Hand-over note after the visit to a maker of pool fittings

The customer moulds skimmers, pumps and valves on its own lines and sells through pool dealers. It wants a cordless tracked pool cleaner under its own label, 30,000 a year, which its line can assemble and its dealers can open with ordinary tools.

- Job: clean floor, walls and waterline of a 150 m² pool on one charge. Run 3 hours, rated draw 64.4 W.
- Water: up to 3 m deep and 30 °C, chlorinated or salt, with sun on deck. IP68 for everything electrical.
- Dirt: filter at least 12 m³/h, hold back grit of 0.35 mm, and carry 2.5 litres or 1 kg of wet debris. The owner empties it at the poolside without turning the machine over.
- Size and mass: it must fit the customer's 400 x 400 x 250 mm carton insert and weigh no more than 8 kg dry.
- Handling: it is lifted out full of water, with 150 N on the handle. Dropped in, it must sink unaided and land on its tracks.
- Charger: the customer's existing one, 29.4 V and 2 A, with a 5.5 x 2.1 mm plug.
- Safety: no opening over 10 mm may lead a finger to the parts that drive the water, also while the dirt is being emptied. Left running in air, it must stop by itself.
- Upkeep: owners replace whatever scrubs the floor without tools. Dealers clear hair from the water outlet in a minute or two.
- Cost: US$110 ex works, charger excluded.

Our works and suppliers are those of any appliance maker: machining, sheet metal, die casting, plastics and rubber moulding, welding, painting, wire forming, electronics assembly, and catalogue motors, cells and fasteners.

The designer's answer:

**Sinking on 8 kg**

The mass limit settles the hull first. A dry hull of 270 x 340 x 150 mm displaces 13.8 litres and needs about 14 kg to sink. So the hull floods, and little more than one box of about 3 litres stays dry. The whole machine then displaces about 6.6 litres and keeps up to 0.3 litres of air in its hollows, by estimate. To sink by 0.25 kg it must weigh 6.6 + 0.3 + 0.25 = 7.15 kg.

A 4 mm stainless plate under the box, 0.55 kg, supplies the last of that weight low down. A foam float of about 75 cm³ high in the nose turns the machine upright. A notch 12 mm wide in the outlet grille's spigot lets the air under the deck escape.

**Where the filter and the dry box go**

Stacking the filter on the box saves length, but the box is 127 mm high and the basket, under its sloping cover, 143 mm in the middle: 270 mm before any pump, against 250 allowed. They stand one behind the other instead, basket at the tail and box ahead of it, with the brush under the nose.

A bottom door would mean turning a dripping machine over. A top lid swings 120° and leans on stops, and the basket lifts straight out. The lid is smoked polycarbonate, so the owner can look in. Water enters through a 130 x 25 mm floor slot, lifts a silicone flap, passes outward through the mesh and flows over the box to the pump.

**A jet that presses**

A rearward jet would push the machine along but not hold it to a wall. The outlet therefore points up from the deck. An axial impeller suits much flow at little head. With 55 mm pitch, 2,800 rpm and a third of slip, water moves at 0.055 x 46.7 x 0.67 = 1.7 m/s through a 2,390 mm² annulus: about 14.5 m³/h. Through the 2,480 mm² left between the bars this gives 1,000 x 0.00403² / 0.00248 = 6.5 N of thrust.

The impeller needs about 0.105 N m with its seals; the bought 42 mm brushless motor is rated at 0.13. Two lip seals and a 626 bearing guard its shaft. The motor loses about 8 W. An aluminium plate passes this through the box lid at an estimated 0.55 W/K, so the motor runs 15 K above the water.

**Driving the tracks**

A wheel fixed straight to a gearmotor would hang its load on a 6 mm shaft: 75 N when the full machine is set down on one side. Instead each wheel runs on a water-lubricated HDPE bush on a spigot of the side frame. A 17-tooth pinion drives an 80-tooth ring moulded into the front wheel.

- Speed: 144 / 4.71 = 30.6 rpm, or 14.1 m/min at the track's 73.5 mm pitch radius.
- Torque: 0.4 N m becomes 1.7 N m at the wheel after losses, or 23 N per track.
- Need: the brush takes an estimated 0.2 N m, or 0.57 N m at the wheel. That leaves 15 N per track, so grip gives out before the motors do.
- Teeth: at the 4.5 N m peak the ring sees 4.5 / 0.060 = 75 N. Over 6 mm of mesh, 75 / (6 x 1.5 x 0.3) = 28 MPa, under half of acetal's yield of about 65. A jammed brush is worse: 4.5 / 0.030 = 150 N on the idler's 14 teeth, or 150 / (7.5 x 1.5 x 0.28) = 48 MPa. Trials must show that they outlast repeated jams, or the motors' 1.3 A limit must come down. The pinion is sintered stainless steel, because its small flat is loaded far harder.

The TPU track is moulded 5.6 mm short and stretched on, in place of a tensioner. Its teeth engage grooves in both wheels.

**Scrubbing without another motor**

A separate brush motor would add a sealed shaft. A 40-tooth gear on each front wheel's hub turns the brush through an idler, 2.86 times as fast as the wheel. The fins reach 2.2 mm below the tracks and sweep backward at about 1.5 times travel speed, so they rub over the floor at half of it. Each half has a TPE sleeve, open along one side and hooked into its core by barbed hems, which peels off by hand.

**One dry box, three shafts**

Magnetic couplings would avoid rubbing seals, but three of them don't suit US$110. The cost aim therefore chooses lip seals, catalogue brushed gearmotors and a single box holding motors, pack and board. The box is flame-retardant ABS with a moulded silicone gasket, 16 screws and a valve that opens at 0.2 bar.

Three metres of water press the lid with 0.03 N/mm². Between ribs, a 27 mm strip of plain 3.5 mm lid has an inertia of 96 mm⁴. With a 13 mm rib it has about 2,100, and sags an estimated 0.5 mm. The ribs also form part of the finger guard under the pump.

**Charge and leads**

The 29.4 V charger fixes seven cells in series. Three strings of 3.0 Ah cells give 25.2 V x 9.0 Ah = 227 Wh. Nine tenths of that at an estimated 57.5 W lasts 3.5 hours.

One round lead leaves the box by a gland and plugs in under the control panel. All motor leads stay inside the box, and none crosses a moving joint. Two electrodes on the box lid sense water and stop the motors in air.

**Making 30,000**

At this volume nearly every plastic piece is injection moulded. Walls are 2.5 mm in the shell and 3 mm in the chassis. Draft is mostly 0.5 to 1°, and 3° or more where mould halves shut on each other. Hull, frames and handle are ABS, the wheels and the brush's gears acetal, the basket PP. Bearing and seal seats are bored after moulding, since they need truer sizes. Both sides share wheels, track, gears and side plates. The ballast and heat plate are stamped in one stroke each.

**Lifting it out**

The handle's front screws stand 45 mm ahead of the legs' rear ends, and the pull 91 mm. If they carry everything, each takes 150 x 91 / 45 / 2 = 152 N. Over about 105 mm² of thread in the ABS that is 1.4 MPa, and in the boss round it 152 / 31 = 4.9 MPa, against some 25 in shear and 40 in tension. Hung this way, the machine drains through a rubber flap in the tail.

**Assembly and service**

The box is built and leak-tested first, then screwed into the chassis over the ballast. Side frames, brush, gears, wheels and tracks follow, then float and basket. The shell arrives with handle and lid fitted. The panel is plugged in above the deck, and the grille goes on last. Two screws free the grille to clear hair. Replacing the pack is a long job for a dealer. The gearmotors reach over it, so after panel, shell and box lid, wheels, side frames and gearmotors must come off too, the frames over the pinions. That is the price of packing the box so tightly.

**Check against the brief**

Three changes asked for below aren't in the model that follows: vented hollows with a lighter ballast, floats for the basket cover's vents, and the longer basket. Each holds up its release.

- 400 x 400 x 250 mm: met, 360 x 354 x 220, or 222 high with the brush's free fins, and 386 long with the larger basket.
- 8 kg: met by estimate, 7.0 to 7.2 kg. The program states 7.1 kg until a machine is weighed; one of 6.5 kg would float.
- Sinking and landing upright: to be tested, also with the lighter ballast asked for below, when 0.25 litres of air left in the hollows would keep it afloat.
- 3 hours: 0.9 x 227 / 64.4 = 3.2 h with a new pack at the full 64.4 W, to be tested, since the nine tenths is a guess. Cells of 2.6 Ah in the same size, though cheaper, would last only 0.9 x 197 / 64.4 = 2.75 h.
- 64.4 W: 57.5 W estimated, to be tested.
- 150 m²: the 196 mm of brush sweeps about 500 m² in 3 hours; coverage is to be tested.
- Walls and waterline: missed, and the main risk. Holding 2.5 N of sunk weight with 6.5 N of jet needs friction of 0.4; with the trapped air gone, 5.4 N and about 0.83, more than wet tiles surely give. Heavy grit, or hull raised out of the water, makes it worse. Venting the hollows and taking the same 0.3 kg off the ballast must keep it near 0.4, at some cost in righting. Where the air lodges, and how it gets out without the pump drawing dirt in by the same way, has still to be worked out.
- 12 m³/h: 14.5 by calculation with a clean mesh; to be tested.
- 0.35 mm grit: the 0.3 mm mesh holds it, but four 3 mm air vents in the basket cover bypass about 0.2% of the flow. Missed. Mesh this fine holds air back once wet, so each vent must get a small float that shuts it when the air is out; its cage has still to be worked out and tested. Gaps of about 1 mm round the brush shafts, where they pass through the chassis, would let in more, so a moulded hood, open to the pool below, shuts each shaft off from the hull.
- 2.5 litres: missed. The basket encloses 2.4 litres, and inlet throat and finger pockets leave 2.0. The basket must be 26 mm longer, which adds 26 x 184 x 128 mm = 0.61 litres under the low end of its cover and makes the machine 386 mm long and heavier to lift. Tail, lid and latch have still to be drawn round it.
- 1 kg of debris: to be tested, both hanging from the basket cover's two clips and on walls.
- Emptying without turning over: met, as the basket lifts out through the top lid.
- 150 N lift: to be tested. The handle's front screws hold by the sum above, but the bow, the shell and the shell's own screws are not worked out.
- 10 mm openings: met, 8.1 at the grille, under 9 below the duct, and 5.5 in height at the 12 mm wide air notch.
- IP68 at 3 m, 30 °C, salt and sun: to be tested. The pump's lip seals will wear first, so the test must also set when they are changed. Salt water past a worn seal could set the pack on fire, so its joints and protection board are sealed with soft silicone that still lets the cells vent, and a leak probe at the pack's foot makes that board bar motors and charging.
- Stop in air: provided, to be tested.
- Charger: met, 7 x 4.2 = 29.4 V, by a 5.5 x 2.1 mm socket for 5 A.
- Brush without tools: provided; the force to peel it off is to be tested. Outlet by two screws: met.
- Ordinary tools for dealers: met, since the case is screwed and the pack comes out by undoing screws and snap-on hub caps. The side frames' holes are 29.4 mm wide and pass the bonded 28.5 mm pinions; holes of 24.4 mm, enough for the motor mounts, would call for a puller. A rubber ring on each mount closes the gap left.
- Assembly on the customer's line: not shown. Besides screwing it takes plastics welding, bonding, press fits and a leak test; the customer must say which of these its line can do.
- US$110: not costed; every part must be priced before release. Shared side pieces, one dry box, lip seals and catalogue motors serve it.

At the drive's peak the track's slack run loses its 13 N of tension and its teeth might jump, the sooner as the TPU relaxes; this is also to be tested, with aged tracks. If they jump, the track must be moulded shorter.

design.py (build123d, millimetres) builds the pieces and their assembly, and ends with product, the parts list, where each made piece names the folder of its shop programs. Its other words: bodies: what moves as one, the first standing still; joins: how the copies of a body hold; joints: a tree, each at 0 in the pose drawn; stops: copies that meet at the end of a range; couples: gears, screws, belts and cables; rolls: how it runs on the floor; springs: their two ends; cables: drawn only; order: each copy with the way it comes from, and how far; show: about six seconds of the product at work; along: threaded on before the wire is fixed; limbs: a latch, tab or flap that bends as part of its piece; yearly: how many are made in a year; spec: the ratings, loads, sizes and flows of such a product; drives: what moves each axis; tools: tool points with their payload. Part 1 of 4:

FILE: design.py
"""Cordless tracked pool cleaner. x points forward (handle end), y to its left; the origin lies on the floor between the axles."""

from functools import cache
from math import acos, atan2, cos, degrees, hypot, pi, radians, sin, sqrt, tan

from build123d import *


SIDES = (-1, 1)  # right, left
DRAFT, SHUT_OFF = 0.7, 3  # the second on edges along which the mould's halves shut on each other
GATE_RELIEF = 0.6  # room for what is left of a gate
ROOT_R = 0.75  # in creases and at the foot of ribs; inside, walls meet with about half their thickness as radius
SEAM, TIGHT_SEAM = 0.3, 0.15  # the second where the pump would draw water past the filter
PILOT = {2.2: 1.7, 2.9: 2.3, 3.9: 3.1}  # thread-forming screws
CLEAR = {2.2: 2.6, 2.9: 3.4, 3.9: 4.5}
BOSS = {2.2: 4.6, 2.9: 5.8, 3.9: 7.4}

# Tracks and wheels. Pieces on a cross axis measure their z outward from the robot's middle.
AXLE_X, AXLE_Z = 102, 78
TRACK_IN, TRACK_OUT = 139, 172.5
RIM_R, BAND, TRACK_PINCH = 72, 3, 1.4
TRACK_X = AXLE_X - TRACK_PINCH
RIBS, RIB_W, FIRST_RIB_X = 53, 4.4, 98
GROOVES, LUG_H, LUG_W = 34, 2.8, 5  # teeth inside the track
WHEEL_IN, WHEEL_OUT = 140, 169
WEB_IN, WEB_OUT, WEB_R = 157, 160, 1.2  # the radius at the web's corners
BUSH_R, SPIGOT_R, HUB_OUT = 13, 10, 164
GATE_POST_R = 34  # the wheels are gated on a post that stands free under the wheel face
WEB_VENT_R, WEB_VENT_D = 54, 5  # air vents between the drive wheel's ribs
FACE_OUT, CAP_R, CAP_TOP = 176.5, 26, 177
FACE_SCREW_R, CAP_HOOK_R, CAP_HOOK_W = 19.5, 24.4, 11
CAP_FLAT = CAP_R - 0.3  # sinks the cap's gate
PLATE_Y, PLATE_RECESS = 172.5, 7
PLATE_SCREWS = [(x, z) for x in (-28, 28) for z in (-59, 59)]

# Gear train inside each front wheel
MODULE, BACKLASH = 1.5, 0.3
RING_TEETH, PINION_TEETH, HUB_TEETH, BRUSH_TEETH = 80, 17, 40, 14
GEAR_IN, GEAR_OUT, WHEEL_TEETH_IN = 148.6, 156.5, 149
PINION_IN, PINION_OUT = 147.3, 155.3  # the sealed box places it, so it keeps well clear of the wheel's web
MOTOR_ANGLE, BRUSH_ANGLE, BRUSH_REACH = 150, -62, 45.5
MOTOR_REACH = MODULE * (RING_TEETH - PINION_TEETH) / 2
IDLER_REACH, IDLER_SPAN = MODULE * (HUB_TEETH + BRUSH_TEETH) / 2, MODULE * BRUSH_TEETH
IDLER_ANGLE = BRUSH_ANGLE - degrees(acos((BRUSH_REACH**2 + IDLER_REACH**2 - IDLER_SPAN**2) / (2 * BRUSH_REACH * IDLER_REACH)))
MOTOR_X, MOTOR_Z = AXLE_X + MOTOR_REACH * cos(radians(MOTOR_ANGLE)), AXLE_Z + MOTOR_REACH * sin(radians(MOTOR_ANGLE))
IDLER_X, IDLER_Z = AXLE_X + IDLER_REACH * cos(radians(IDLER_ANGLE)), AXLE_Z + IDLER_REACH * sin(radians(IDLER_ANGLE))
BRUSH_X, BRUSH_Z = AXLE_X + BRUSH_REACH * cos(radians(BRUSH_ANGLE)), AXLE_Z + BRUSH_REACH * sin(radians(BRUSH_ANGLE))
STUD_R, JOURNAL_R = 4, 7.5

# Brush
BRUSH_R, BRUSH_IN, BRUSH_OUT = 40, 2, 100
FIN_ROWS, FLAPS, FIN_T, SLIT = 18, 5, 1.4, 1.8  # the slits are as wide as the slides need
SLEEVE_R, SLEEVE_GAP, HEM_T, HEM_BARB, HEM_IN, HEM_CATCH, CORE_KEYS = 22.3, 1.2, 1.6, 1.2, 14.3, 16.8, (120, 240)
CORE_R, HEX, SHAFT_IN, SHAFT_OUT, SHAFT_END_D = 20, 8, 1.3, 153.5, 7.2
SHAFT_PIN_D, SHAFT_BORE_D, SHAFT_BORE = 4, 4.1, 15  # the pin that joins the two halves and lies in the middle rib

# Hull
WALL, TUB_WALL = 2.5, 3
HULL_R, HULL_Y, RING_R, RING_Y = 69, 135, 73, 131.2
FLOOR_Z = AXLE_Z - HULL_R
NOSE_SEAM_Z, NOSE_X, NOSE_BOW = 112, 177, 700  # shell and chassis meet on the nose's widest line
NOSE = [(40, FLOOR_Z), (168, FLOOR_Z, 48), (NOSE_X, NOSE_SEAM_Z), (174, 136, 32), (147, 151.5, 4), (100, 214), (40, 214)]
DECK_Z, DECK_FLAT_X, DECK_FALL_R, DECK_CROWN_R, DECK_FRONT_X = 211, 40, 500, 1800, 100
RIM_Z = 146  # the lid's seat at the tail
CROWN = [(138, 112.2, -151), (172, 107, -147), (197, 100.6, -143), (214, 92, -140)]  # height, half width, tail corner
BUMPER = [(RIM_Z, 112, -151), (140, 117, -156.5), (104, 119.5, -158.5)]
TAIL_BOW, TAIL_CORNER_R = 17, 36
CHEEK = [(-121, 135), (-121, 141), (-2, 197.5, 14), (78, 198, 8), (134, 135)]
CHEEK_ARC = [(134.5, 132), (125, 174), (106, 203)]
CHEEK_TUCK = [(-125, 16), (-75, 5.5), (-25, 0.6), (30, 0), (85, 0), (140, 0)]  # how far the flank draws in toward the tail
CHEEK_POCKET = [(-34, -16), (-14, 24, 10), (4, 36, 14), (60, 36, 4), (66, 12, 20), (66, -16)]
SHOULDER_X, SHOULDER_Y, SHOULDER_Z = 59, 77, 180
SHOULDER = [(SHOULDER_X, 198), (78, 198, 3), (94, SHOULDER_Z, WALL / 2)]
LID_FRONT_X, LID_FRONT_R, LID_CORNER_X, LID_GAP = -31, 212, -9, 0.7
LID_SEAT = [(-200, RIM_Z), (-115, RIM_Z, 40), (5, 206.5)]
SILL_W, SILL_T, SILL_Y = 3, 1.6, 66  # under the lid's front edge
LID_GATE = Plane((-130, 109.2, RIM_Z), (cos(radians(108)), sin(radians(108)), 0))  # under the lid's rim, its x pointing outward
TUNNEL_Y, TUNNEL_Z = 102, 84
TAIL = Plane((-151.5, 0, 60), (0, -1, 0), (-cos(radians(1)), 0, -sin(radians(1))))  # wall of the drain flap
DRAIN_W, DRAIN_H, DRAIN_PLUGS = 140, 56, [(y, 23) for y in (-56, -19, 19, 56)]
TUB_Y, FRAME_OUT, SEAT_PAD, TONGUE_H = 129, 138, 1.5, 3
TOWERS = [(x, s * y, z) for x, y, z in ((-118, 108, 120), (143, 115, 116)) for s in SIDES]
FRAME_SCREWS = [(-138, 56), (-56, 56), (62, 40), (122, 98)]
BOX_POSTS = [(x, s * 44) for x in (-14, 68) for s in SIDES]
INLET_X, INLET_L, INLET_W, SPOUT_Z, THROAT_Z = -82, 25, 130, 34, 56
FLOAT_X, FLOAT_PEGS, FLOAT_PEG_TOP, FLOAT_TOP = 136, (-20, 20), 106, 145.4
BALLAST_L, BALLAST_W, BALLAST_T, BALLAST_NOTCH, BALLAST_HOLE = 96, 190, 4, 15, 12  # the hole clears the box's sprue

# Handle
HANDLE_TOP = [(SHOULDER_X - 9, 89), (100, 85), (122, 84.5), (137, 78.5), (147, 66.5), (151.5, 48), (152.5, 0)]  # outline at z = 222
HANDLE_LOW = [(SHOULDER_X - 9, 109), (110, 119), (142, 116), (165, 105), (176.5, 86), (180, 56), (181, 0)]  # outline at z = 176
HANDLE_KINK_X, HANDLE_RISE, HANDLE_HEEL_X, HANDLE_UNDER_RISE, HANDLE_UNDER_Z, HANDLE_INNER_X = 104, 11.5, 96, 24, 202, 138
HANDLE_SCREWS = [(69, 87, SHOULDER[0][1], 2.9), (104, 90, SHOULDER_Z, 3.9)]
HANDLE_GATE = Plane((100, 115.4, SHOULDER_Z), (0, 1, 0))  # under the left heel, its x pointing outward
GRIP_SCREWS = [(150, -22), (150, 22), (148, -56), (148, 56)]
GRIP_SEAT_Z, GRIP_T, GRIP_REAR, GRIP_FRONT = 202, 3, 124, 166

# Outlet and panel
PUMP_X, OUTLET_R, GRILLE_R, GRILLE_SCREW_Y, GRILLE_SEAT_Z, BARS = 9, 30.5, 33.5, 38.3, 205, 6
GRILLE_KEY_D, GRILLE_KEY_ANGLE, BAR_PITCH = 4.4, 137, 2 * OUTLET_R / (BARS + 1)
VENT_W = 12  # the air vent in the grille's spigot
PANEL_REAR, PANEL_FRONT, PANEL_Y, PANEL_SEAT_Z = 46, 90.5, 54.5, 208
PANEL_GATE_Y = -24  # on its rear edge
PANEL_SCREWS, PANEL_DISH = [(80, s * 44.6) for s in SIDES], 1.2
PANEL_BAY = [(PANEL_REAR, 16.5), (PANEL_REAR + 2, 12)]
BUTTON_X, BUTTON_Y, BUTTON_R = 65.5, 28.7, 12.5
LAMPS = [(57 + 9.5 * k, -31.5) for k in range(3)]
LAMP_SLOT, LENS_LAND, LENS_T, RIDGE_W, RIDGE_H = (3.4, 9.2), 2, 1.6, 0.6, 0.4  # the land and its welding ridge
WELL_Z, WELL_T, WELL_R = 208.5, 1.5, 6  # the floor under the button
JACK_X, JACK_R = 57, 6
CAP_T, CAP_WEB_X, CAP_WEB_T, CAP_TAIL_W = 3.6, 49, 1.2, 12  # web and tail
CUP = [(48.3, -51, 6), (67, -51, 6), (88.3, -31.6, 6), (88.3, 31.6, 6), (67, 51, 6), (48.3, 51, 6)]
CUP_Z, CUP_WALL, CUP_SOCKET = 186, 2, (69, -32)
PANEL_BOARD_Z, BOARD_T, SWITCH_H = 199.4, 1.6, 5  # for a 6 x 6 x 5 tactile switch
SWITCH_TOP = PANEL_BOARD_Z + BOARD_T + SWITCH_H
PANEL_BOARD_SCREWS = [(80.5, 15), (55.5, 44), (80.5, -15), (55.5, -44)]

# Lid, hinges and latch
HINGE_X, HINGE_Y, HINGE_Z, HINGE_W, HINGE_PIN_L, LID_SWING = 8, 83.5, 201.2, 10, 16, 120  # 20 degrees past the lid's dead centre
ARM_SCREW_X, ARM_SCREW_SPAN, ARM_SEAT_Z, ARM_SEAT_W, ARM_FOOT_T = -25, 8.5, 192, 11, 4
HINGE_STOP_X, HINGE_END_X = -9.2, 30
KEEPER_SCREW_X, KEEPER_SPAN, KEEPER_Z, KEEPER_T = 15.5, 9, 197, 3.5
LATCH_X, LATCH_Z, LATCH_W, LATCH_NECK, LATCH_SWING = -144, 165.5, 54, 25, 17
LATCH_SCREWS, LATCH_EAR_Y = [(-130, s * 23.4) for s in SIDES], LATCH_NECK / 2 + 2.8
LATCH_SEAT_Z, NOTCH_Z, CATCH_X, HOOK_SLOT_L, PADDLE_TOP = 168, 169.5, -149, 13, 165
SPRING_X, SPRING_Z, SPRING_D, SPRING_WIRE, SPRING_FITTED, SPRING_FREE = -153.3, 156.5, 6.5, 0.8, 12, 15.5  # 10 N as fitted, 5 to 8 N at the paddle
PIN_D, PIN_SEAT = 3, 2.97

# Basket
BASKET_X, BASKET_L, BASKET_W, BASKET_Z, BASKET_WALL = -87.5, 96, 187, 24, 2  # at its floor
COVER_TILT = 12.5
COVER = Plane((-62, 0, 173), (cos(radians(COVER_TILT)), 0, sin(radians(COVER_TILT))), (-sin(radians(COVER_TILT)), 0, cos(radians(COVER_TILT))))
COVER_T, CLIP_X, CLIP_W, CLIP_TOP = 2, -84, 32, 176
CLIP_Z, CLIP_Y, SHELF_W, SHELF_Y, SHELF_H = 143.5, 95.5, 20, 98, 9  # the shelf that each clip takes under
POCKET_X, POCKET_Y, POCKET_L, POCKET_W, POCKET_Z, COVER_RIBS = -95, 33, 66, 54, 138, (-115, -95, -75)
SKIRT_L, SKIRT_H, SKIRT_OUT, SKIRT_PLAY, SKIRT_LEAD = 164, 6.5, 2.2, 0.3, 1.5  # the cover's skirts outside the long walls
COVER_VENT_D, COVER_VENTS = 3, [(-45, s * y) for y in (25, 75) for s in SIDES]  # at the cover's high edge, they let the air out of the basket
GUIDE_Z = 50  # the basket's guides flare from here up
GUIDES = [(0, 58, 14.5, 16, 112), (1, -25.5, 28, 32.5, 112), (1, 30.5, 9.5, 10.3, 126), (2, -69, 16, 30, 105)]  # wall, place along it, flare, back, top
FLAP_T = 2
MESH_T, MESH_R, MESH_Z0, MESH_Z1, MESH_LONG, MESH_SHORT = 0.5, 3, 30, 142, 162, 70

# Sealed box and pump
BOX_WALL, BOX_Z, BOX_TOP, BOX_LID_T, FLANGE = 3.5, 16.2, 140, 3.5, 10
BOX = [(BOX_Z, -20, 74, 117), (BOX_TOP, -22, 99, 119)]  # height, rear, front, half width
BOX_STEP, BOX_R = [(75, 58, 5), (98, 86, 14)], 10  # where the front wall steps out over the brush; the upright corners
BOX_SCREWS = [(x, y) for x in (BOX[1][1] - 6, BOX[1][2] + 6) for y in range(-96, 97, 48)] + [(x, s * (BOX[1][3] + 6)) for x in (-5.5, 38.5, 82.5) for s in SIDES]
BOX_LID_Z = BOX_TOP + BOX_LID_T
BOX_RIBS, BOX_RIB_H, GUARD_VANES, GUARD_R = (21, 40.7, 68, 95), 13, (5, 13, 21, 30), 36
SPREADER_X, SPREADER_L, SPREADER_W, SPREADER_T = 20.5, 71, 210, 2
PUMP_FACE_Z = BOX_TOP - SPREADER_T
CORD, CORD_GROOVE = 3, (3.8, 2.3)
MOUNT_Y, MOUNT_T, MOUNT_SCREW_R, MOUNT_ANGLES, COLLAR_BORE_R, NOSE_R = 128, 3, 29.5, (30, 150, 270), 21, 12
PINION_WAY_R = MODULE * (PINION_TEETH / 2 + 1) + 0.45  # the side frame comes off over the pinion
MOTOR_SCREW_R, SHAFT_R, SHAFT_FLAT = 15.5, 3, 2.5
BEARING_IN, BEARING_W, BEARING_SEAT, SEAL_IN = 3, 6, 18.95, 11.5  # 626 bearing, pressed in
SEAL_W, SEAL_SEAT, SEAL_BEAD = 5, 15.8, 15.4  # 6 x 16 x 5 lip seal, pressed in past a bead
PACK_X, PACK_L, CELL_D, TRAY_Z, TRAY_T, PAD_T = 27, 68, 18.6, 57, 2.5, 4
PAD = (62, 92, 4)  # length, width, corner radius
BOARD_Z, BOARD_L, BOARD_W = 66, 74, 100  # tray and board lift out between the gearmotors
BOARD_SCREWS = [(PACK_X + a * (BOARD_L / 2 - 5), b * (BOARD_W / 2 - 5)) for a in SIDES for b in SIDES]
SOCKETS = {"battery": (16, -43), "right motor": (55, -24), "left motor": (55, 24), "pump": (-2, 33), "panel": (30, 44), "water": (59, 0)}
PANEL_SOCKET, JACK_PADS = (70, 2), (57, -16)
BOX_GLAND, BOX_VALVE, ELECTRODES, PEDESTAL_Z = (80, 54.5), (80, -54.5), [(80, s * 81.5) for s in SIDES], BOX_LID_Z + 6
ELECTRODE_D, ELECTRODE_L, ELECTRODE_PLAIN, ELECTRODE_COLLAR, ELECTRODE_TIP = 4, 17, 8, (10, 2.5), (5.5, 10)  # collar: across flats, high
DUCT_Z, DUCT_TOP, DUCT_LAP, DUCT_SCREW_R, IMPELLER_Z, IMPELLER_R, BLADES = 163, 194, 3, 47, 166, 29.5, 3
PUMP_SHAFT_TOP, BLADE_Z, BLADE_PITCH = 183, 175.5, 55
PLUG_Z, PLUG_REACH = 23.5, 32  # where the lead leaves the angled plug

SIDE = Plane.XZ  # x forward, y up; its z points to the robot's right
ACROSS = Plane.YZ  # x to the left, y up; its z points forward


def taper(length, draft=DRAFT):
    return abs(length) * tan(radians(draft))


def polar(r, angle, x=0, y=0):
    return x + r * cos(radians(angle)), y + r * sin(radians(angle))


def contour(points, inset=0):
    """A face through corners (x, y) or (x, y, radius), drawn in by inset."""
    spots = [Vector(*p[:2]) for p in points]
    turn = 1 if sum(a.cross(b).Z for a, b in zip(spots, spots[1:] + spots[:1])) > 0 else -1
    corners = []
    for k, spot in enumerate(spots):
        a, b = (spot - spots[k - 1]).normalized(), (spots[(k + 1) % len(spots)] - spot).normalized()
        spot += Vector(-a.Y - b.Y, a.X + b.X) * (turn * inset / (1 + a.dot(b)))
        if len(points[k]) == 2:
            corners.append([spot])
            continue
        r, half = max(points[k][2] - inset * (1 if a.cross(b).Z * turn > 0 else -1), 0.3), acos(a.dot(b)) / 2
        corners.append([spot - a * r * tan(half), spot + (b - a).normalized() * r * (1 / cos(half) - 1), spot + b * r * tan(half)])
    edges = []
    for this, following in zip(corners, corners[1:] + corners[:1]):
        edges += [Edge.make_three_point_arc(*this)] if len(this) == 3 else []
        edges += [Edge.make_line(this[-1], following[0])] if (this[-1] - following[0]).length > 1e-6 else []
    return Face(Wire(edges))


def oblong(x, y, length, width, r=None):
    return [(x + a * length / 2, y + b * width / 2, *([r] if r else [])) for a, b in ((-1, -1), (1, -1), (1, 1), (-1, 1))]


def both(half):
    """An outline from its half on the +y side."""
    return half + [(p[0], -p[1], *p[2:]) for p in half[::-1] if p[1]]


def stack(sections, plane=Plane.XY, ruled=True):
    """A solid through sections (height, corners, inset)."""
    return Solid.make_loft([plane.offset(z) * contour(points, inset).outer_wire() for z, points, inset in sections], ruled)


def prism(points, z0, z1, draft=0, inset=0, plane=Plane.XY):
    """An outline drawn from z0 to z1; draft narrows it toward z1."""
    if draft:
        return stack([(z0, points, inset), (z1, points, inset + taper(z1 - z0, draft))], plane)
    return Solid.extrude(plane.offset(z0) * contour(points, inset), plane.z_dir * (z1 - z0))


def peg(x, y, d, z0, z1, draft=0, plane=Plane.XY):
    """A round boss or hole, d across at z0; draft narrows it toward z1."""
    base = Plane(plane.from_local_coords((x, y, z0)), plane.x_dir, plane.z_dir * (1 if z1 > z0 else -1))
    if draft:
        return Solid.make_cone(d / 2, d / 2 - taper(z1 - z0, draft), abs(z1 - z0), base)
    return Solid.make_cylinder(d / 2, abs(z1 - z0), base)


def pilot(x, y, screw, z0, z1, plane=Plane.XY):
    """The cored hole for a thread-forming screw that enters at z0, with its lead-in."""
    return peg(x, y, PILOT[screw], z0, z1, 0.55, plane).fuse(peg(x, y, PILOT[screw] + 0.7, z0, z0 + (0.5 if z1 > z0 else -0.5), 45, plane))


def turned(points, x=0, y=0):
    """A profile (radius, height) revolved about an upright axis."""
    return Pos(x, y) * Solid.revolve(SIDE * contour(points), 360, Axis.Z)


def cove(r, z, size, out, up):
    """The fillet where a round wall of radius r stands on a face at z; out and up say on which side of them it lies."""
    return turned([(r, z, size), (r + out * size, z), (r + out * size, z - up), (r - out, z - up), (r - out, z + up * size), (r, z + up * size)])


def slab(z0, z1):
    return Solid.make_box(600, 600, z1 - z0, Plane((-300, -300, z0)))


def pair(shape):
    return [shape, shape.mirror(Plane.XZ)]


def around(shape, count, start=0):
    return [Rot(0, 0, start + 360 * k / count) * shape for k in range(count)]


def corners(solid, way):
    """The edges at which a solid's faces meet at an angle: its outside corners for way 1, its inside ones for -1."""
    seen, found = {}, []
    for face in solid.faces():
        for edge in face.edges():
            normal = face.normal_at(edge @ 0.5)
            if edge in seen and way * normal.cross(seen[edge]).dot(edge % 0.5) > 0.4:
                found.append(edge)
            seen[edge] = normal
    return found


def blend(shape, r, way, where=lambda middle: True):
    """Rounds a shape's outside (way 1) or inside (-1) corners, each chosen by its middle."""
    solid = shape.solid()
    return solid.fillet(r, [edge for edge in corners(solid, way) if where(edge @ 0.5)])


def stadium(r):
    """The outline round both axles, in the side view."""
    return oblong(0, AXLE_Z, 2 * (AXLE_X + r), 2 * r, r)


def gear(teeth, ring=False):
    """Involute teeth, 20 degrees, one on +x. For a ring it is the room inside the teeth."""
    pitch = MODULE * teeth / 2
    base = pitch * cos(radians(20))
    root, tip = pitch - MODULE * (0.9 if ring else 1.25), pitch + MODULE * (1.25 if ring else 1)
    involute = lambda r: sqrt(r * r / base / base - 1) - acos(base / r)
    half = lambda r: degrees((pi * MODULE + (BACKLASH if ring else -BACKLASH)) / 4 / pitch + involute(pitch) - involute(max(r, base)))
    start, edges = max(root, base), []
    for k in range(teeth):
        at = 360 * k / teeth
        rise, fall = ([polar(r, at + s * half(r)) for r in (start, (start + tip) / 2, tip)] for s in SIDES)
        feet = [polar(root, at - half(root)), polar(root, at + half(root)), polar(root, at + 360 / teeth - half(root))]
        edges += [Edge.make_line(feet[0], rise[0]), Edge.make_line(fall[0], feet[1])] if root < base else []
        edges += [Edge.make_three_point_arc(*rise), Edge.make_line(rise[2], fall[2]), Edge.make_three_point_arc(*fall), Edge.make_line(*feet[1:])]
    return Face(Wire(edges))


# The skin. Each body takes t, how far under the outer surface it lies.


@cache
def roof(t):
    """All that lies under the crowned deck, which falls in one arc to the tail."""
    arc = [polar(DECK_FALL_R - t, a, DECK_FLAT_X, DECK_Z - DECK_FALL_R) for a in (90, 104, 118)]
    corners = [arc[2], (arc[2][0], -20), (200, -20), (200, DECK_Z - t), arc[0]]
    profile = Face(Wire([Edge.make_three_point_arc(*arc), *(Edge.make_line(a, b) for a, b in zip(corners, corners[1:]))]))
    axis = Axis((0, 0, DECK_Z - DECK_CROWN_R), (1, 0, 0))
    return Solid.revolve((SIDE * profile).rotate(axis, -6), 12, axis)


def tail_outline(half, corner):
    return both([(70, half), (corner, half, TAIL_CORNER_R), (corner - TAIL_BOW, 0, 330)])


@cache
def crown(t):
    """Deck and lid."""
    body = stack([(z, tail_outline(half, corner), 1.07 * t) for z, half, corner in CROWN], ruled=False)
    body = (body & roof(t)).solid()
    top = max(body.faces(), key=lambda f: f.center().Z)
    return body.fillet(WALL / 2 if t else 3, [e for e in top.edges() if e.center().X < 69])


@cache
def nose(t):
    """The side profile of the front, bowed in plan."""
    axis = Axis((NOSE_X - NOSE_BOW, 0, 0), (0, 0, 1))
    return Solid.revolve((SIDE * contour(NOSE, t)).rotate(axis, -16), 32, axis)


def fenders(t, half):
    return prism([(-AXLE_X - HULL_R, FLOOR_Z, HULL_R), (100, FLOOR_Z), (100, AXLE_Z + HULL_R), (-AXLE_X - HULL_R, AXLE_Z + HULL_R, HULL_R)], -half, half, inset=t, plane=SIDE)


def bumper(t):
    (top, *upper), (edge, *middle), (low, *lower) = BUMPER
    body = stack([(low, tail_outline(*lower), t), (edge - 0.4 * t, tail_outline(*middle), t), (top - t, tail_outline(*upper), 0.4 * t)])
    return blend(body, WALL / 2, 1, lambda p: p.X < 0 and p.Z > low + 1) if t == WALL else body


@cache
def cheeks(t):
    """The raised flanks, each with its shallow pocket."""
    def section(x, tuck):
        left = [(y - 0.9 * t - tuck, z - 0.45 * t) for y, z in CHEEK_ARC]
        right = [(-y, z) for y, z in left]
        return ACROSS.offset(x) * Wire([Edge.make_three_point_arc(*left), Edge.make_line(left[2], right[2]), Edge.make_three_point_arc(*right[::-1]),
            Edge.make_line(right[0], left[0])])
    body = (Solid.make_loft([section(*row) for row in CHEEK_TUCK]) & prism(CHEEK, -140, 140, inset=t, plane=SIDE)).solid()
    body = body.fillet(WALL / 2 if t else 2, [e for e in body.edges() if abs(e.center().Y) > 100 and e.center().Z > 145])
    floor = Plane((0, -130.4, 153), (1, 0, 0), (0, -cos(radians(26)), sin(radians(26))))
    return body.cut(*pair(stack([(-t, CHEEK_POCKET, 0), (6 - t, CHEEK_POCKET, -15)], floor)))


def shoulder(t):
    """The step on the left side that the handle's leg stands in."""
    side = prism([(30, 230), (30, SHOULDER[0][1]), *SHOULDER[1:], (200, SHOULDER_Z), (200, 230)], -145, -70, inset=-t, plane=SIDE)
    step = side & prism([(SHOULDER_X, SHOULDER_Y, 5), (220, SHOULDER_Y), (220, 150), (SHOULDER_X, 150)], 231, 170, 0.6, -t - taper(21, 0.6))
    return step if t else blend(step, ROOT_R, 1, lambda p: p.Z < 199 and p.X < 190 and p.Y < 130)


def scoop(t):
    """Room for the fingers under the handle."""
    floor = Plane((147, 0, 148.5), (cos(radians(8)), 0, -sin(radians(8))), (sin(radians(8)), 0, cos(radians(8))))
    return blend(stack([(-t, oblong(0, 0, 50, 86, 8), -0.6 * t), (55, oblong(0, 0, 86, 112, 12), -t)], floor), WALL / 2 + t, 1, lambda p: p.Z < 160)


def tail_recess(t):
    def outline(half, top):
        foot = half + taper(top + 70, SHUT_OFF)
        return [(-half, top, 4), (half, top, 4), (foot, -70), (-foot, -70)]
    recess = stack([(-t, outline(75.5, 32), -0.6 * t), (26 - t, outline(86, 61), -0.6 * t)], TAIL)
    return recess if t else blend(recess, TUB_WALL / 2, 1, lambda p: p.X > TAIL.origin.X - 2 and p.Z > 0)


def beside_hull(seam_z, way):
    """What lies beyond the right rim's inner face, which is drafted away from a seam."""
    return prism([(-RING_Y, seam_z), (-RING_Y - taper(120), seam_z + way * 120), (-180, seam_z + way * 120), (-180, seam_z)], -185, 185, plane=ACROSS)


def ring(seam_z, way):
    """The rims beside the tracks."""
    return pair(stack([(RING_Y - 1, stadium(RING_R), -0.2), (HULL_Y, stadium(RING_R), 0.2)], SIDE) & beside_hull(seam_z, way))


def under_seam(lift=0):
    return prism([(-250, -60), (250, -60), (250, NOSE_SEAM_Z + lift), (10, NOSE_SEAM_Z + lift), (0, AXLE_Z + lift), (-250, AXLE_Z + lift)], -250, 250, plane=SIDE)


@cache
def upper_body(t):
    """The shell as one solid; under the surface it runs out through the open sides."""
    flank = [(HULL_Y + 2, 60), (HULL_Y + 2, 138), (124, 155), (116.5, SHOULDER_Z + 1), (80, 197), (80, 216)]
    bevel = prism([(DECK_FRONT_X - 10, DECK_Z + 7), (DECK_FRONT_X + 30, DECK_Z - 23), (200, DECK_Z - 23), (200, 240), (DECK_FRONT_X - 10, 240)], -100, 100, inset=-t,
        plane=SIDE)
    before_cheek = lambda p: p.X > 71 and abs(p.Y) > 110 and p.Z > 140
    under_handle = lambda p: p.X > 100 and 60 < abs(p.Y) < 122 and p.Z > 160 or p.X > 50 and p.Z > 199
    with BuildPart() as body:
        add(nose(t))
        add(prism(flank + [(-y, z) for y, z in flank[::-1]], 0, 200, inset=t, plane=ACROSS), mode=Mode.INTERSECT)
        add(roof(t), mode=Mode.INTERSECT)
        if t:
            add(crown(t))
        else:
            add(blend(crown(0).fuse(cheeks(0)), ROOT_R, -1, lambda p: p.Z > 150 and p.X < SHOULDER_X))
            fillet([e for e in corners(body.part, -1) if before_cheek(e @ 0.5)], ROOT_R)
        add([bevel, scoop(t), *pair(shoulder(t))], mode=Mode.SUBTRACT)
        add([bumper(t), prism(stadium(HULL_R), -145, 145, inset=t, plane=SIDE) if t else fenders(t, 145)])
        if t:
            add([cheeks(t), nose(t) & slab(60, 137)])
    return blend(body.part, 0.4 * WALL, 1, under_handle) if t == WALL else body.part


def lid_room(gap):
    """The part of the crown that is the lid, with a gap at its front edge."""
    side = prism([*LID_SEAT, (5, 250), (-200, 250)], -150, 150, plane=SIDE)
    deck = peg(LID_FRONT_X + LID_FRONT_R, 0, 2 * (LID_FRONT_R - gap) + 2 * taper(25, 8), 180, 255, 8)
    return side.cut(deck, prism(oblong(LID_CORNER_X + gap + 50, 0, 100, 340), 100, 260, SHUT_OFF, -taper(HINGE_Z - 100, SHUT_OFF)))


def grille_ears():
    ear = [(-12, 26), (-7, GRILLE_SCREW_Y + 7.2, 3.5), (7, GRILLE_SCREW_Y + 7.2, 3.5), (12, 26)]
    return ear + [(-x, -y, *r) for x, y, *r in ear]


def grille_seat(grow, z0, z1, draft):
    """The grille's outline from z0 to z1, opening upward."""
    keys = [peg(*polar(GRILLE_R + 0.3, s * GRILLE_KEY_ANGLE), GRILLE_KEY_D + 2 * grow, z0, z1, -draft) for s in SIDES]
    return Pos(PUMP_X, 0) * peg(0, 0, 2 * (GRILLE_R + grow), z0, z1, -draft).fuse(prism(grille_ears(), z0, z1, -draft, -grow), *keys)


PANEL_CORNERS = [(PANEL_FRONT, PANEL_Y, 10), (PANEL_REAR, PANEL_Y, 10)]
PANEL = both(PANEL_CORNERS + PANEL_BAY)


def basket_outline(z):
    return oblong(BASKET_X, 0, BASKET_L + 2 * taper(z - BASKET_Z), BASKET_W + 2 * taper(z - BASKET_Z), 12)


def deck_seats(t):
    """The sunk seats of grille and panel."""
    return [grille_seat(0.2 + t, GRILLE_SEAT_Z - t, 213, 1), prism(both(PANEL_CORNERS) if t else PANEL, PANEL_SEAT_Z - t, 213, -1, -0.2 - t)]


def nose_ends(t):
    """The walls that shut the nose above the side frames, from t within their inner face outward."""
    y = HULL_Y - WALL + t
    wall = prism([(y, NOSE_SEAM_Z - 2), (y - taper(30), NOSE_SEAM_Z + 28), (200, NOSE_SEAM_Z + 28), (200, NOSE_SEAM_Z - 2)], AXLE_X, 200, plane=ACROSS)
    return pair(wall - peg(AXLE_X, AXLE_Z, 2 * (HULL_R - WALL + t), -210, 210, plane=SIDE))


def sill_strip(grow=0):
    """The band along the lid's front edge in which its sill lies."""
    x, edge, lean = LID_FRONT_X + LID_FRONT_R, LID_FRONT_R + SILL_W + grow, taper(23, SHUT_OFF)
    band = turned([(LID_FRONT_R - 4, 180), (edge + lean, 180), (edge - taper(12, SHUT_OFF), 215), (LID_FRONT_R - 4, 215)], x)
    return band & prism(oblong(0, 0, 100, 2 * (SILL_Y + grow)), 180, 215, SHUT_OFF, -lean)


def hinge_housing():
    """Two ribs beside the arm carry its pin and, between them, its stop. The pin's notch is blind at both ends, so it can't walk out."""
    notch = prism(oblong(HINGE_X, 0, PIN_D + 0.25, HINGE_PIN_L + 0.5), HINGE_Z + PIN_D / 2 + 0.1, KEEPER_Z - 1, -DRAFT)
    long = (HINGE_STOP_X - 1.2 + HINGE_END_X) / 2, HINGE_END_X - HINGE_STOP_X + 1.2, 2, 1.45
    ribs = [prism(oblong(x, d * (HINGE_W / 2 + out), length, width), KEEPER_Z, 208, -1) - notch for d in SIDES for x, length, width, out in (long, (HINGE_X, 5.8, 2.4, 3.3))]
    return [*ribs, prism(oblong(HINGE_STOP_X, 0, 2.4, HINGE_W + 3), HINGE_Z, 208, -1)]


def gate_reliefs():
    """Shallow pockets in the seats of panel, lid and handle take what is left of their gates."""
    beside = prism(oblong(PANEL_REAR, PANEL_GATE_Y, 2 * GATE_RELIEF, 6, 0.3), PANEL_SEAT_Z, 213, -1)
    return [beside, *(prism(oblong(-0.8, 0, 2.9, 7, 0.6), -GATE_RELIEF, 1, -DRAFT, plane=gate) for gate in (LID_GATE, HANDLE_GATE))]


def cap_slot():
    return prism(oblong(PANEL_REAR + 1.4, 0, 3, CAP_TAIL_W + 0.4), PANEL_SEAT_Z - WALL - 1, 213, -DRAFT)


@cache
def make_shell():
    seats = [(KEEPER_SCREW_X, s * HINGE_Y + d * KEEPER_SPAN, KEEPER_Z, 8) for s in SIDES for d in SIDES]
    seats += [(PUMP_X, s * GRILLE_SCREW_Y, GRILLE_SEAT_Z - 9, 9) for s in SIDES] + [(x, y, PANEL_SEAT_Z - 9, 9) for x, y in PANEL_SCREWS]
    sill = sill_strip() - roof(WALL + TIGHT_SEAM + SILL_T)
    with BuildPart() as fittings:  # under the deck
        add([peg(x, y, BOSS[3.9], z, 160, -DRAFT) for x, y, z in TOWERS])
        add([peg(x, y, BOSS[2.9], z, z + 12, -DRAFT) for x, y, z, _ in seats])
        add([Pos(0, s * HINGE_Y) * rib for s in SIDES for rib in hinge_housing()])
        add(deck_seats(WALL) + nose_ends(0) + [sill])
        add([peg(x, s * y, 15, z - WALL - SEAT_PAD, z, -3) for x, y, z, _ in HANDLE_SCREWS[1:] for s in SIDES])  # pads where the handle pulls
        add(prism(oblong(-151, 0, 50, 240), RIM_Z - WALL, RIM_Z) - prism(basket_outline(RIM_Z), 140, 150, inset=-4))  # ledge round the basket
    with BuildPart() as shell:
        add(upper_body(0))
        add(ring(AXLE_Z, 1))
        add(prism([(-HULL_Y, AXLE_Z), (HULL_Y, AXLE_Z), (HULL_Y - taper(150, 0.6), AXLE_Z + 150), (taper(150, 0.6) - HULL_Y, AXLE_Z + 150)], -200, 200, plane=ACROSS),
            mode=Mode.INTERSECT)
        add(upper_body(WALL) - fittings.part, mode=Mode.SUBTRACT)
        add([lid_room(LID_GAP) - (sill_strip(1) & roof(WALL + TIGHT_SEAM)), under_seam(), tail_recess(TUB_WALL + TIGHT_SEAM)], mode=Mode.SUBTRACT)
        add(deck_seats(0) + gate_reliefs(), mode=Mode.SUBTRACT)
        add([peg(PUMP_X, 0, 2 * GRILLE_R - 1.4, 190, 210), prism(CUP, 190, 210, inset=-SEAM), cap_slot(),
            prism(oblong(CATCH_X - HOOK_SLOT_L / 2, 0, HOOK_SLOT_L, LATCH_NECK + 1.4, 0.6), RIM_Z - 3, RIM_Z + 1)], mode=Mode.SUBTRACT)
        add([pilot(x, y, 2.9, z, z + depth) if z == KEEPER_Z else pilot(x, y, 2.9, z + depth, z - 1) for x, y, z, depth in seats], mode=Mode.SUBTRACT)
        add([pilot(x, y, 3.9, z, RIM_Z - 3) for x, y, z in TOWERS], mode=Mode.SUBTRACT)
        add([peg(x, s * y, CLEAR[d], z + 1, z - 5) for x, y, z, d in HANDLE_SCREWS for s in SIDES], mode=Mode.SUBTRACT)
    return shell.part


def lid_ribs():
    """Two ribs hold the basket down."""
    ribs = [prism(oblong(-78, HINGE_Y, 42, 1.2), 165, 205, -0.5), *(prism(oblong(x, HINGE_Y, 1.2, 12), 165, 205, -0.5) for x in (-93, -63))]
    return pair(ribs[0].fuse(*ribs[1:]) - prism(oblong(0, 0, 300, 300), -60, COVER_T + 0.3, plane=COVER))


def latch_pocket():
    """Walls beside the hook and over its hub part the latch's notch from the hull; a low one runs round the latch's base, with two ribs that the spring tips it against."""
    x, y, neck, front = CATCH_X + 0.4, LATCH_W / 2 + 4, LATCH_NECK / 2 + 0.6, LATCH_SCREWS[0][0] + 7
    beside = prism([(x + 0.5, neck), (x + 0.5, y + 0.5), (-170, y + 0.5), (-170, y - 0.5), (x - 0.5, y - 0.5), (x - 0.5, neck)], RIM_Z + TIGHT_SEAM, 176, -0.55)
    over = prism(oblong(x, 0, 1.2, 2 * neck + 2), LATCH_Z - 2.5, 176, -0.55)
    fence = both([(front, y, 6), (x, y)])
    fence = prism(fence, LATCH_Z + 1, 190, -0.55, -0.6) - prism(fence, LATCH_Z + 1, 190, 0.55, 0.6)
    prop = prism(oblong(front - 2, LATCH_EAR_Y, 4, 1.2), LATCH_SEAT_Z, 190, -0.55)
    return [*pair(beside), over, fence & prism(oblong(x + 30, 0, 60, 80), 160, 190), *pair(prop)]


def arm_seat(y):
    """The wall round an arm's two bosses; the arm's foot bears on its rim, so the screws only pull."""
    outline = oblong(ARM_SCREW_X, y, ARM_SEAT_W, 2 * ARM_SCREW_SPAN + ARM_SEAT_W, ARM_SEAT_W / 2 - 0.2)
    web = prism(oblong(ARM_SCREW_X, y, 1.4, 2 * ARM_SCREW_SPAN), ARM_SEAT_Z + 4, 210, -1)
    return [prism(outline, ARM_SEAT_Z, 210, -0.55) - prism(outline, ARM_SEAT_Z, 210, 0.55, 1.2), web]


@cache
def make_lid():
    arm_screws = [(ARM_SCREW_X, s * HINGE_Y + d * ARM_SCREW_SPAN, ARM_SEAT_Z) for s in SIDES for d in SIDES]
    screws = arm_screws + [(x, y, LATCH_SEAT_Z) for x, y in LATCH_SCREWS]
    spring_top = SPRING_Z + SPRING_FITTED
    with BuildPart() as fittings:
        add([peg(x, y, BOSS[2.9], z, z + 18, -DRAFT) for x, y, z in screws])
        add([wall for s in SIDES for wall in arm_seat(s * HINGE_Y)])
        add(prism(oblong(LATCH_SCREWS[0][0], 0, 1.4, 2 * LATCH_SCREWS[1][1]), LATCH_SEAT_Z + 4, 190, -1))
        add([prism(oblong(LATCH_X, s * (LATCH_NECK / 2 + 2.3), 2.4, 3), LATCH_Z + PIN_D / 2 + 0.2, 182, -1) for s in SIDES])  # keep the latch pin in its seats
        add([prism(oblong(SPRING_X + 0.8, 0, SPRING_D + 1.8, SPRING_D + 0.5, 1), spring_top, 176, -1), peg(SPRING_X, 0, 4.4, spring_top, spring_top - 2, 8)])
        add(lid_ribs() + latch_pocket())
    with BuildPart() as lid:
        add(crown(0))
        add(crown(WALL) - fittings.part, mode=Mode.SUBTRACT)
        add(lid_room(0).fuse(*(prism(oblong(ARM_SCREW_X, s * HINGE_Y, ARM_SEAT_W + 1, 2 * ARM_SCREW_SPAN + ARM_SEAT_W + 1), ARM_SEAT_Z, 200) for s in SIDES)),
            mode=Mode.INTERSECT)
        add([lid_notch() - fittings.part, peg(LID_FRONT_X + 2.5, 0, 9, 195, 210, 2)], mode=Mode.SUBTRACT)
        add([pilot(x, y, 2.9, z, z + (9.4 if z == ARM_SEAT_Z else 7.6)) for x, y, z in screws], mode=Mode.SUBTRACT)
    return lid.part


def lid_notch():
    return prism(oblong(-170, 0, 36, LATCH_W + 4), NOTCH_Z, 140, -SHUT_OFF)


def handle_under(drop=0):
    """All that lies under the bow: it rises from the heels, and sooner in the middle."""
    knee = HANDLE_HEEL_X + (HANDLE_UNDER_Z - SHOULDER_Z) / tan(radians(HANDLE_UNDER_RISE))
    profile = [(HANDLE_HEEL_X - 40, SHOULDER_Z - taper(40, HANDLE_UNDER_RISE) - drop), (knee, HANDLE_UNDER_Z - drop, 30), (220, HANDLE_UNDER_Z - drop), (220, 100),
        (HANDLE_HEEL_X - 40, 100)]
    axis = Axis((500, 0, 0), (0, 0, 1))
    return Solid.revolve((SIDE * contour(profile)).rotate(axis, -35), 70, axis)


def handle_outline(points, z, t):
    spots = [Vector(*p, z) for p in both(points)]
    ways = [(spots[min(k + 1, len(spots) - 1)] - spots[max(k - 1, 0)]).normalized() for k in range(len(spots))]
    spots = [p + Vector(w.Y * (0 < k < len(spots) - 1), -w.X) * 1.2 * t for k, (p, w) in enumerate(zip(spots, ways))]
    runs = [0, 55, 80, 100, 117, 138, 190]
    return Wire([Edge.make_spline(spots, parameters=runs + [380 - r for r in runs[-2::-1]]), Edge.make_line(spots[-1], spots[0])])


def handle_opening(t):
    outline = both([(0, SHOULDER_Y + 0.55), (HANDLE_INNER_X - 1, SHOULDER_Y + 0.55, 27), (HANDLE_INNER_X + 1, 0, 600)])
    return prism(outline, 170, 230, -0.6, -t)

def handle_seat():
    """All that the shell takes up under the legs, with the radius in its steps' corners."""
    profile = [(0, SHOULDER[0][1]), *SHOULDER[1:], (220, SHOULDER_Z), (220, 100), (0, 100)]
    return prism(profile, -160, 160, inset=-0.3, plane=SIDE).cut(*pair(shoulder(0)))


def handle_step():
    """All that it takes up behind them."""
    step = [(10, -160), (SHOULDER_X + SEAM, -160), (SHOULDER_X + SEAM, -SHOULDER_Y - SEAM, 5), (SHOULDER_X + 12, -SHOULDER_Y - SEAM)]
    return prism(step + [(x, -y, *r) for x, y, *r in step[::-1]], 190, 250, -0.6, taper(8, 0.6))


@cache
def handle_body(t):
    deck = DECK_Z - 1.9 - t
    top = [(0, 100), (200, 100), (200, deck + taper(200 - HANDLE_KINK_X, HANDLE_RISE)), (HANDLE_KINK_X, deck, 40), (0, deck)]
    body = Solid.make_loft([handle_outline(HANDLE_LOW, 176, t), handle_outline(HANDLE_TOP, 222, t)], True)
    body = (body & prism(top, -150, 150, plane=SIDE)).solid()
    if t == 0:
        body = body.fillet(2.5, [e for e in body.edges() if e.geom_type == GeomType.BSPLINE and e.bounding_box().min.Z > 205])
    return body - handle_opening(t)


def handle_room(t):
    """The hollow in bow and legs; a wall shuts each leg's end."""
    return handle_body(t) & prism(oblong(SHOULDER_X + SEAM + 100, 0, 200, 300), 170, 230, 0.6, t - taper(SHOULDER[0][1] - 170, 0.6))


@cache
def make_handle():
    screws = [(x, s * y, z, d) for x, y, z, d in HANDLE_SCREWS for s in SIDES] + [(x, y, GRIP_SEAT_Z + WALL, 2.9) for x, y in GRIP_SCREWS]
    room = blend(handle_room(WALL), WALL / 2, 1, lambda p: p.Z > SHOULDER_Z)
    with BuildPart() as handle:
        add(handle_body(0))
        add(room.cut(*(peg(x, y, BOSS[d], z, 225, -DRAFT) for x, y, z, d in screws)), mode=Mode.SUBTRACT)
        add([handle_seat(), handle_step(), handle_under()], mode=Mode.SUBTRACT)
        add([pilot(x, y, d, z, DECK_Z + (4 if x > HANDLE_INNER_X else -5)) for x, y, z, d in screws], mode=Mode.SUBTRACT)
    return handle.part


@cache
def make_handle_grip():
    """Closes the bow from below."""
    with BuildPart() as grip:
        add(handle_body(0))
        add(handle_under(), mode=Mode.INTERSECT)
        add(handle_under(GRIP_T), mode=Mode.SUBTRACT)
        add(prism([(GRIP_REAR, -150), (GRIP_FRONT, -150), (GRIP_FRONT, 150), (GRIP_REAR, 150)], 100, 240), mode=Mode.INTERSECT)
        add([peg(x, y, 9.8, GRIP_SEAT_Z + WALL, 194, -1) - handle_under(2) for x, y in GRIP_SCREWS])
        add([peg(x, y, 6.2, GRIP_SEAT_Z, 185, -1) for x, y in GRIP_SCREWS], mode=Mode.SUBTRACT)
        add([peg(x, y, CLEAR[2.9], 190, 205) for x, y in GRIP_SCREWS], mode=Mode.SUBTRACT)
    return grip.part


def tunnel(t):
    """The brush's housing, with the bevel round its mouth."""
    arch = prism([(80.5, -10), (82, TUNNEL_Z, 42), (200, TUNNEL_Z), (200, -10)], -130, 130, inset=-t, plane=SIDE)
    mouth = lambda y, z, r: [(-y - taper(z + 10, 1), -10), (y + taper(z + 10, 1), -10), (y, z, r), (-y, z, r)]
    inner = prism(mouth(TUNNEL_Y, TUNNEL_Z + 0.5, 4), 60, 200, inset=-t, plane=ACROSS)
    housing = arch & inner if t else blend(arch & inner, TUB_WALL / 2, 1, lambda p: p.Z > 0 and p.X < 130 and abs(p.Y) > 1)
    return housing.fuse(stack([(150, mouth(TUNNEL_Y - 2, TUNNEL_Z - 2, 5), -1.3 * t), (182, mouth(TUNNEL_Y + 22, TUNNEL_Z + 29, 16), -1.3 * t)], ACROSS))


def brush_rib():
    """Between the brush's halves; its fork takes the pin when the brush meets a step."""
    low, gap = BRUSH_Z - 5, SHAFT_PIN_D / 2 + 0.2
    fork = [(BRUSH_X - gap - 0.3, low), (BRUSH_X - gap, BRUSH_Z + gap, 2), (BRUSH_X + gap, BRUSH_Z + gap, 2), (BRUSH_X + gap + 0.3, low)]
    side = prism([(78, low), *fork, (BRUSH_X + 9, low, 3), (BRUSH_X + 18, TUNNEL_Z + 2), (78, TUNNEL_Z + 2)], -3, 3, plane=SIDE)
    return side & prism(oblong(BRUSH_X, 0, 100, 1.6), low, TUNNEL_Z + 2, -0.55) & tunnel(1)


def tub_width(t):
    """What lies between the chassis' side walls."""
    low, high = TUB_Y - t - taper(140), TUB_Y - t
    return prism([(-low, -20), (low, -20), (high, 120), (-high, 120)], -250, 250, plane=ACROSS)


def tub_side(t):
    """The shallow pocket outside the right wall, which a slide forms."""
    x = AXLE_X + HULL_R - TUB_WALL
    outline = [(-x, FLOOR_Z + TUB_WALL, HULL_R - TUB_WALL), (152, FLOOR_Z + TUB_WALL, 45), (162.5, 130), (-x, 130)]
    return prism(outline, HULL_Y + 1, 120, 1, -t, SIDE) - tub_width(t)


THROAT = oblong(INLET_X - 4.5, 0, INLET_L + 21, INLET_W + 12, 9)


def inlet(t):
    return prism(oblong(INLET_X, 0, INLET_L + 1, INLET_W + 1, 6), FLOOR_Z - 1, SPOUT_Z + (t == 0), 1, -t)


def spout():
    """It fills the basket's throat, so that no dirt passes beside the filter; cored behind the inlet."""
    return prism(THROAT, FLOOR_Z - 1, SPOUT_Z, 1, BASKET_WALL + 0.1) - prism(oblong(INLET_X - INLET_L / 2 - 6.4, 0, 7.6, INLET_W + 2, 3), SPOUT_Z, FLOOR_Z, 0.7)


def tower(x, y, z, t):
    """A hollow post for one of the shell's screws."""
    return peg(x, y, 8.6 + 2 * t, z - TUB_WALL + t * TUB_WALL / 2, 0, -0.6)


def shaft_hood(side, t):
    """Over the brush's shaft, from the brush's housing to the side wall; open to the pool below, it keeps unfiltered water out of the hull."""
    return prism(oblong(BRUSH_X, side * 115.4, HEX + 3 + 2 * t, 17.6 + 2 * t), BRUSH_Z + HEX / 2 + 1.5 + t, FLOOR_Z - (t == 0), -0.6)


def tower_tie(x, y, z):
    """Ties a front post to the side wall and the brush's housing, so the mould has no thin blade beside it."""
    inner, outer, low, high = TUNNEL_Y + 2.3, TUB_Y - 2.3, TUNNEL_Z - 3, z - 6
    profile = [(inner, FLOOR_Z), (outer, FLOOR_Z), (outer, high), (y, high), (y, low), (inner, low)]
    return prism(profile, x - 3, x + 3, plane=ACROSS) & prism(oblong(x, y, 1.2, 40), high, FLOOR_Z, -0.55)


@cache
def tub_body(t):
    with BuildPart() as body:
        add([fenders(t, 145), nose(t) & slab(0, 125)])
        add([tunnel(t), tail_recess(t)], mode=Mode.SUBTRACT)
    return body.part


def drain_holes():
    grid = [oblong(19 * k, z, 15, 16, 2) for k in range(-3, 4) for z in (-12, 7)]
    return [prism(w, -TUB_WALL - 0.5, 1, -2, plane=TAIL) for w in grid] + [peg(y, z, 3.9, -TUB_WALL - 0.5, 1, -1.6, TAIL) for y, z in DRAIN_PLUGS]


def tub_side_holes():
    """On the right side."""
    shaft = [peg(BRUSH_X, BRUSH_Z, HEX + 2, TUNNEL_Y - 1, HULL_Y, -0.6, SIDE), peg(BRUSH_X, BRUSH_Z, 2 * JOURNAL_R + 1.2, HULL_Y, TUB_Y, 1, SIDE)]
    return [pilot(x, z, 3.9, HULL_Y, TUB_Y - 5, SIDE) for x, z in FRAME_SCREWS] + shaft


def basket_guide(k, along, flare, back, top):
    """A rib before the basket's wall k; it slopes out farther than the opening lets the basket stray."""
    near = (BASKET_W if k % 2 else BASKET_L) / 2 + 0.25
    profile = [(near - taper(BASKET_Z - FLOOR_Z), FLOOR_Z), (near + taper(GUIDE_Z - BASKET_Z), GUIDE_Z), (near + flare, top), (near + back, top),
        (near + back + taper(top - FLOOR_Z, 0.55), FLOOR_Z)]
    rib = prism(profile, -3, 3, plane=SIDE) & prism(oblong(0, 0, 400, 1.2), top, FLOOR_Z, -0.55)
    return Pos(BASKET_X, 0) * Rot(0, 0, 90 * k) * Pos(0, along) * rib


@cache
def make_chassis():
    rests = [prism(oblong(BASKET_X + 15, s * y, 56, 1.6), BASKET_Z, FLOOR_Z, -1) for y in (78, 88) for s in SIDES]
    with BuildPart() as uprights:  # they rise above the seam
        add([tower(x, y, z, 2) for x, y, z in TOWERS] + pair(tower_tie(*TOWERS[-1])))
        add([rib for row in GUIDES for rib in pair(basket_guide(*row))])
    with BuildPart() as fittings:  # inside the tub
        add(rests)
        add([peg(x, y, 14, BOX_Z, FLOOR_Z, -2) for x, y in BOX_POSTS])
        add([peg(FLOAT_X, y, 4.2, TUNNEL_Z + 1, FLOAT_PEG_TOP, 1) for y in FLOAT_PEGS])
        add([shaft_hood(s, 2.5) for s in SIDES])
    room = blend((tub_body(TUB_WALL) & tub_width(TUB_WALL)) - spout(), TUB_WALL / 2, 1, lambda p: p.Z < NOSE_SEAM_Z)
    pocket = blend(tub_side(0), TUB_WALL / 2, 1, lambda p: p.Y > -TUB_Y and p.Z < NOSE_SEAM_Z)
    on_tall_rib = lambda p: abs(p.Y) < 2 and p.X > 75 or abs(p.X - BASKET_X + GUIDES[1][1]) < 3 and abs(p.Y) > 100 and p.Z < AXLE_Z - 5
    with BuildPart() as tub:
        add(tub_body(0))
        add(prism(oblong(0, 0, 400, 2 * HULL_Y), 0, 130), mode=Mode.INTERSECT)
        add(ring(NOSE_SEAM_Z, -1))
        add(under_seam(), mode=Mode.INTERSECT)
        add([(skin & tail_recess(TUB_WALL) & slab(AXLE_Z - 5, 130)) - tail_recess(0) for skin in (fenders(0, 120), bumper(0))])  # lines the shell's cut-out
        add([room - fittings.part, *pair(pocket)], mode=Mode.SUBTRACT)
        add([(uprights.part & tub_body(TUB_WALL / 2).fuse(slab(AXLE_Z - 1, 130))) - tail_recess(1), brush_rib()])
        fillet([e for e in corners(tub.part, -1) if on_tall_rib(e @ 0.5)], ROOT_R)
        add([b for x, z in FRAME_SCREWS for b in pair(peg(x, z, BOSS[3.9] + 0.6, TUB_Y - 2, HULL_Y, 1, SIDE))])
        add(pair(peg(BRUSH_X, BRUSH_Z, 2 * JOURNAL_R + 6, TUB_Y - 2, HULL_Y, 1, SIDE)))  # carries the shaft's passage on to the side frame
        add(pair(prism([(-10, 120), (20, 62, 6), (96, 62, 6), (104, 120)], TUB_Y - 6, 140, plane=SIDE)), mode=Mode.SUBTRACT)  # room for the motor mounts
        add([inlet(0), *drain_holes(), *(h for hole in tub_side_holes() for h in pair(hole))], mode=Mode.SUBTRACT)
        add([tower(x, y, z, 0) for x, y, z in TOWERS] + [peg(x, y, 9, BOX_Z - TUB_WALL, FLOOR_Z - 1, -2) for x, y in BOX_POSTS], mode=Mode.SUBTRACT)
        add([shaft_hood(s, 0) for s in SIDES], mode=Mode.SUBTRACT)
        add([peg(x, y, CLEAR[3.9], z - 4, z + 1) for x, y, z in TOWERS + [(x, y, BOX_Z) for x, y in BOX_POSTS]], mode=Mode.SUBTRACT)
    return tub.part


# Running gear


def along_track(s, r):
    """The place s along a track of radius r, from the foremost point upward; its x points outward."""
    arc, run = pi * r, 2 * TRACK_X
    s = (s + arc / 2) % (2 * (arc + run))
    flip, s = divmod(s, arc + run)
    turn = degrees(min(s, arc) / r) - 90
    x, y = polar(r, turn, TRACK_X - max(s - arc, 0))
    return Rot(0, 0, 180 * flip) * Pos(x, y) * Rot(0, 0, turn)


def lug(grow=0):
    """A tooth inside the track; x points outward from the band's inner face."""
    return [(0.6, -LUG_W / 2 - 0.3 - grow), (0.6, LUG_W / 2 + 0.3 + grow), (-LUG_H - grow, LUG_W / 2 - 1 + grow, 0.8), (-LUG_H - grow, 1 - LUG_W / 2 - grow, 0.8)]


@cache
def make_track():
    """Drawn as moulded, TRACK_PINCH short of each rim. Stretched on, the 85 Shore A band pulls 13 N."""
    outer, middle, high = RIM_R + BAND, RIM_R + BAND / 2, AXLE_Z - RIM_R - BAND
    round_track = lambda r: 2 * pi * r + 4 * TRACK_X
    lugs = round(round_track(middle) / (2 * pi * middle / GROOVES))
    rib = stack([(-0.6, oblong(0, 0, RIB_W, TRACK_OUT - TRACK_IN - 1), 0), (high, oblong(0, 0, RIB_W - 1, TRACK_OUT - TRACK_IN - 4.5), 0)], ACROSS)
    first = pi * outer / 2 + TRACK_X - FIRST_RIB_X
    with BuildPart() as track:
        with BuildSketch(Plane.XY.offset(TRACK_IN)):
            SlotCenterToCenter(2 * TRACK_X, 2 * outer)
            SlotCenterToCenter(2 * TRACK_X, 2 * RIM_R, mode=Mode.SUBTRACT)
        extrude(amount=TRACK_OUT - TRACK_IN)
        add([along_track(first + k * round_track(outer) / RIBS, outer) * Pos(0, 0, (TRACK_IN + TRACK_OUT) / 2) * rib for k in range(RIBS)])
        add([along_track(k * round_track(middle) / lugs, middle) * Pos(-BAND / 2, 0) * prism(lug(), TRACK_IN + 4.5, TRACK_OUT - 4.5) for k in range(lugs)])
    return track.part


def bush_r(z):
    return BUSH_R + taper(HUB_OUT - z, 0.55)
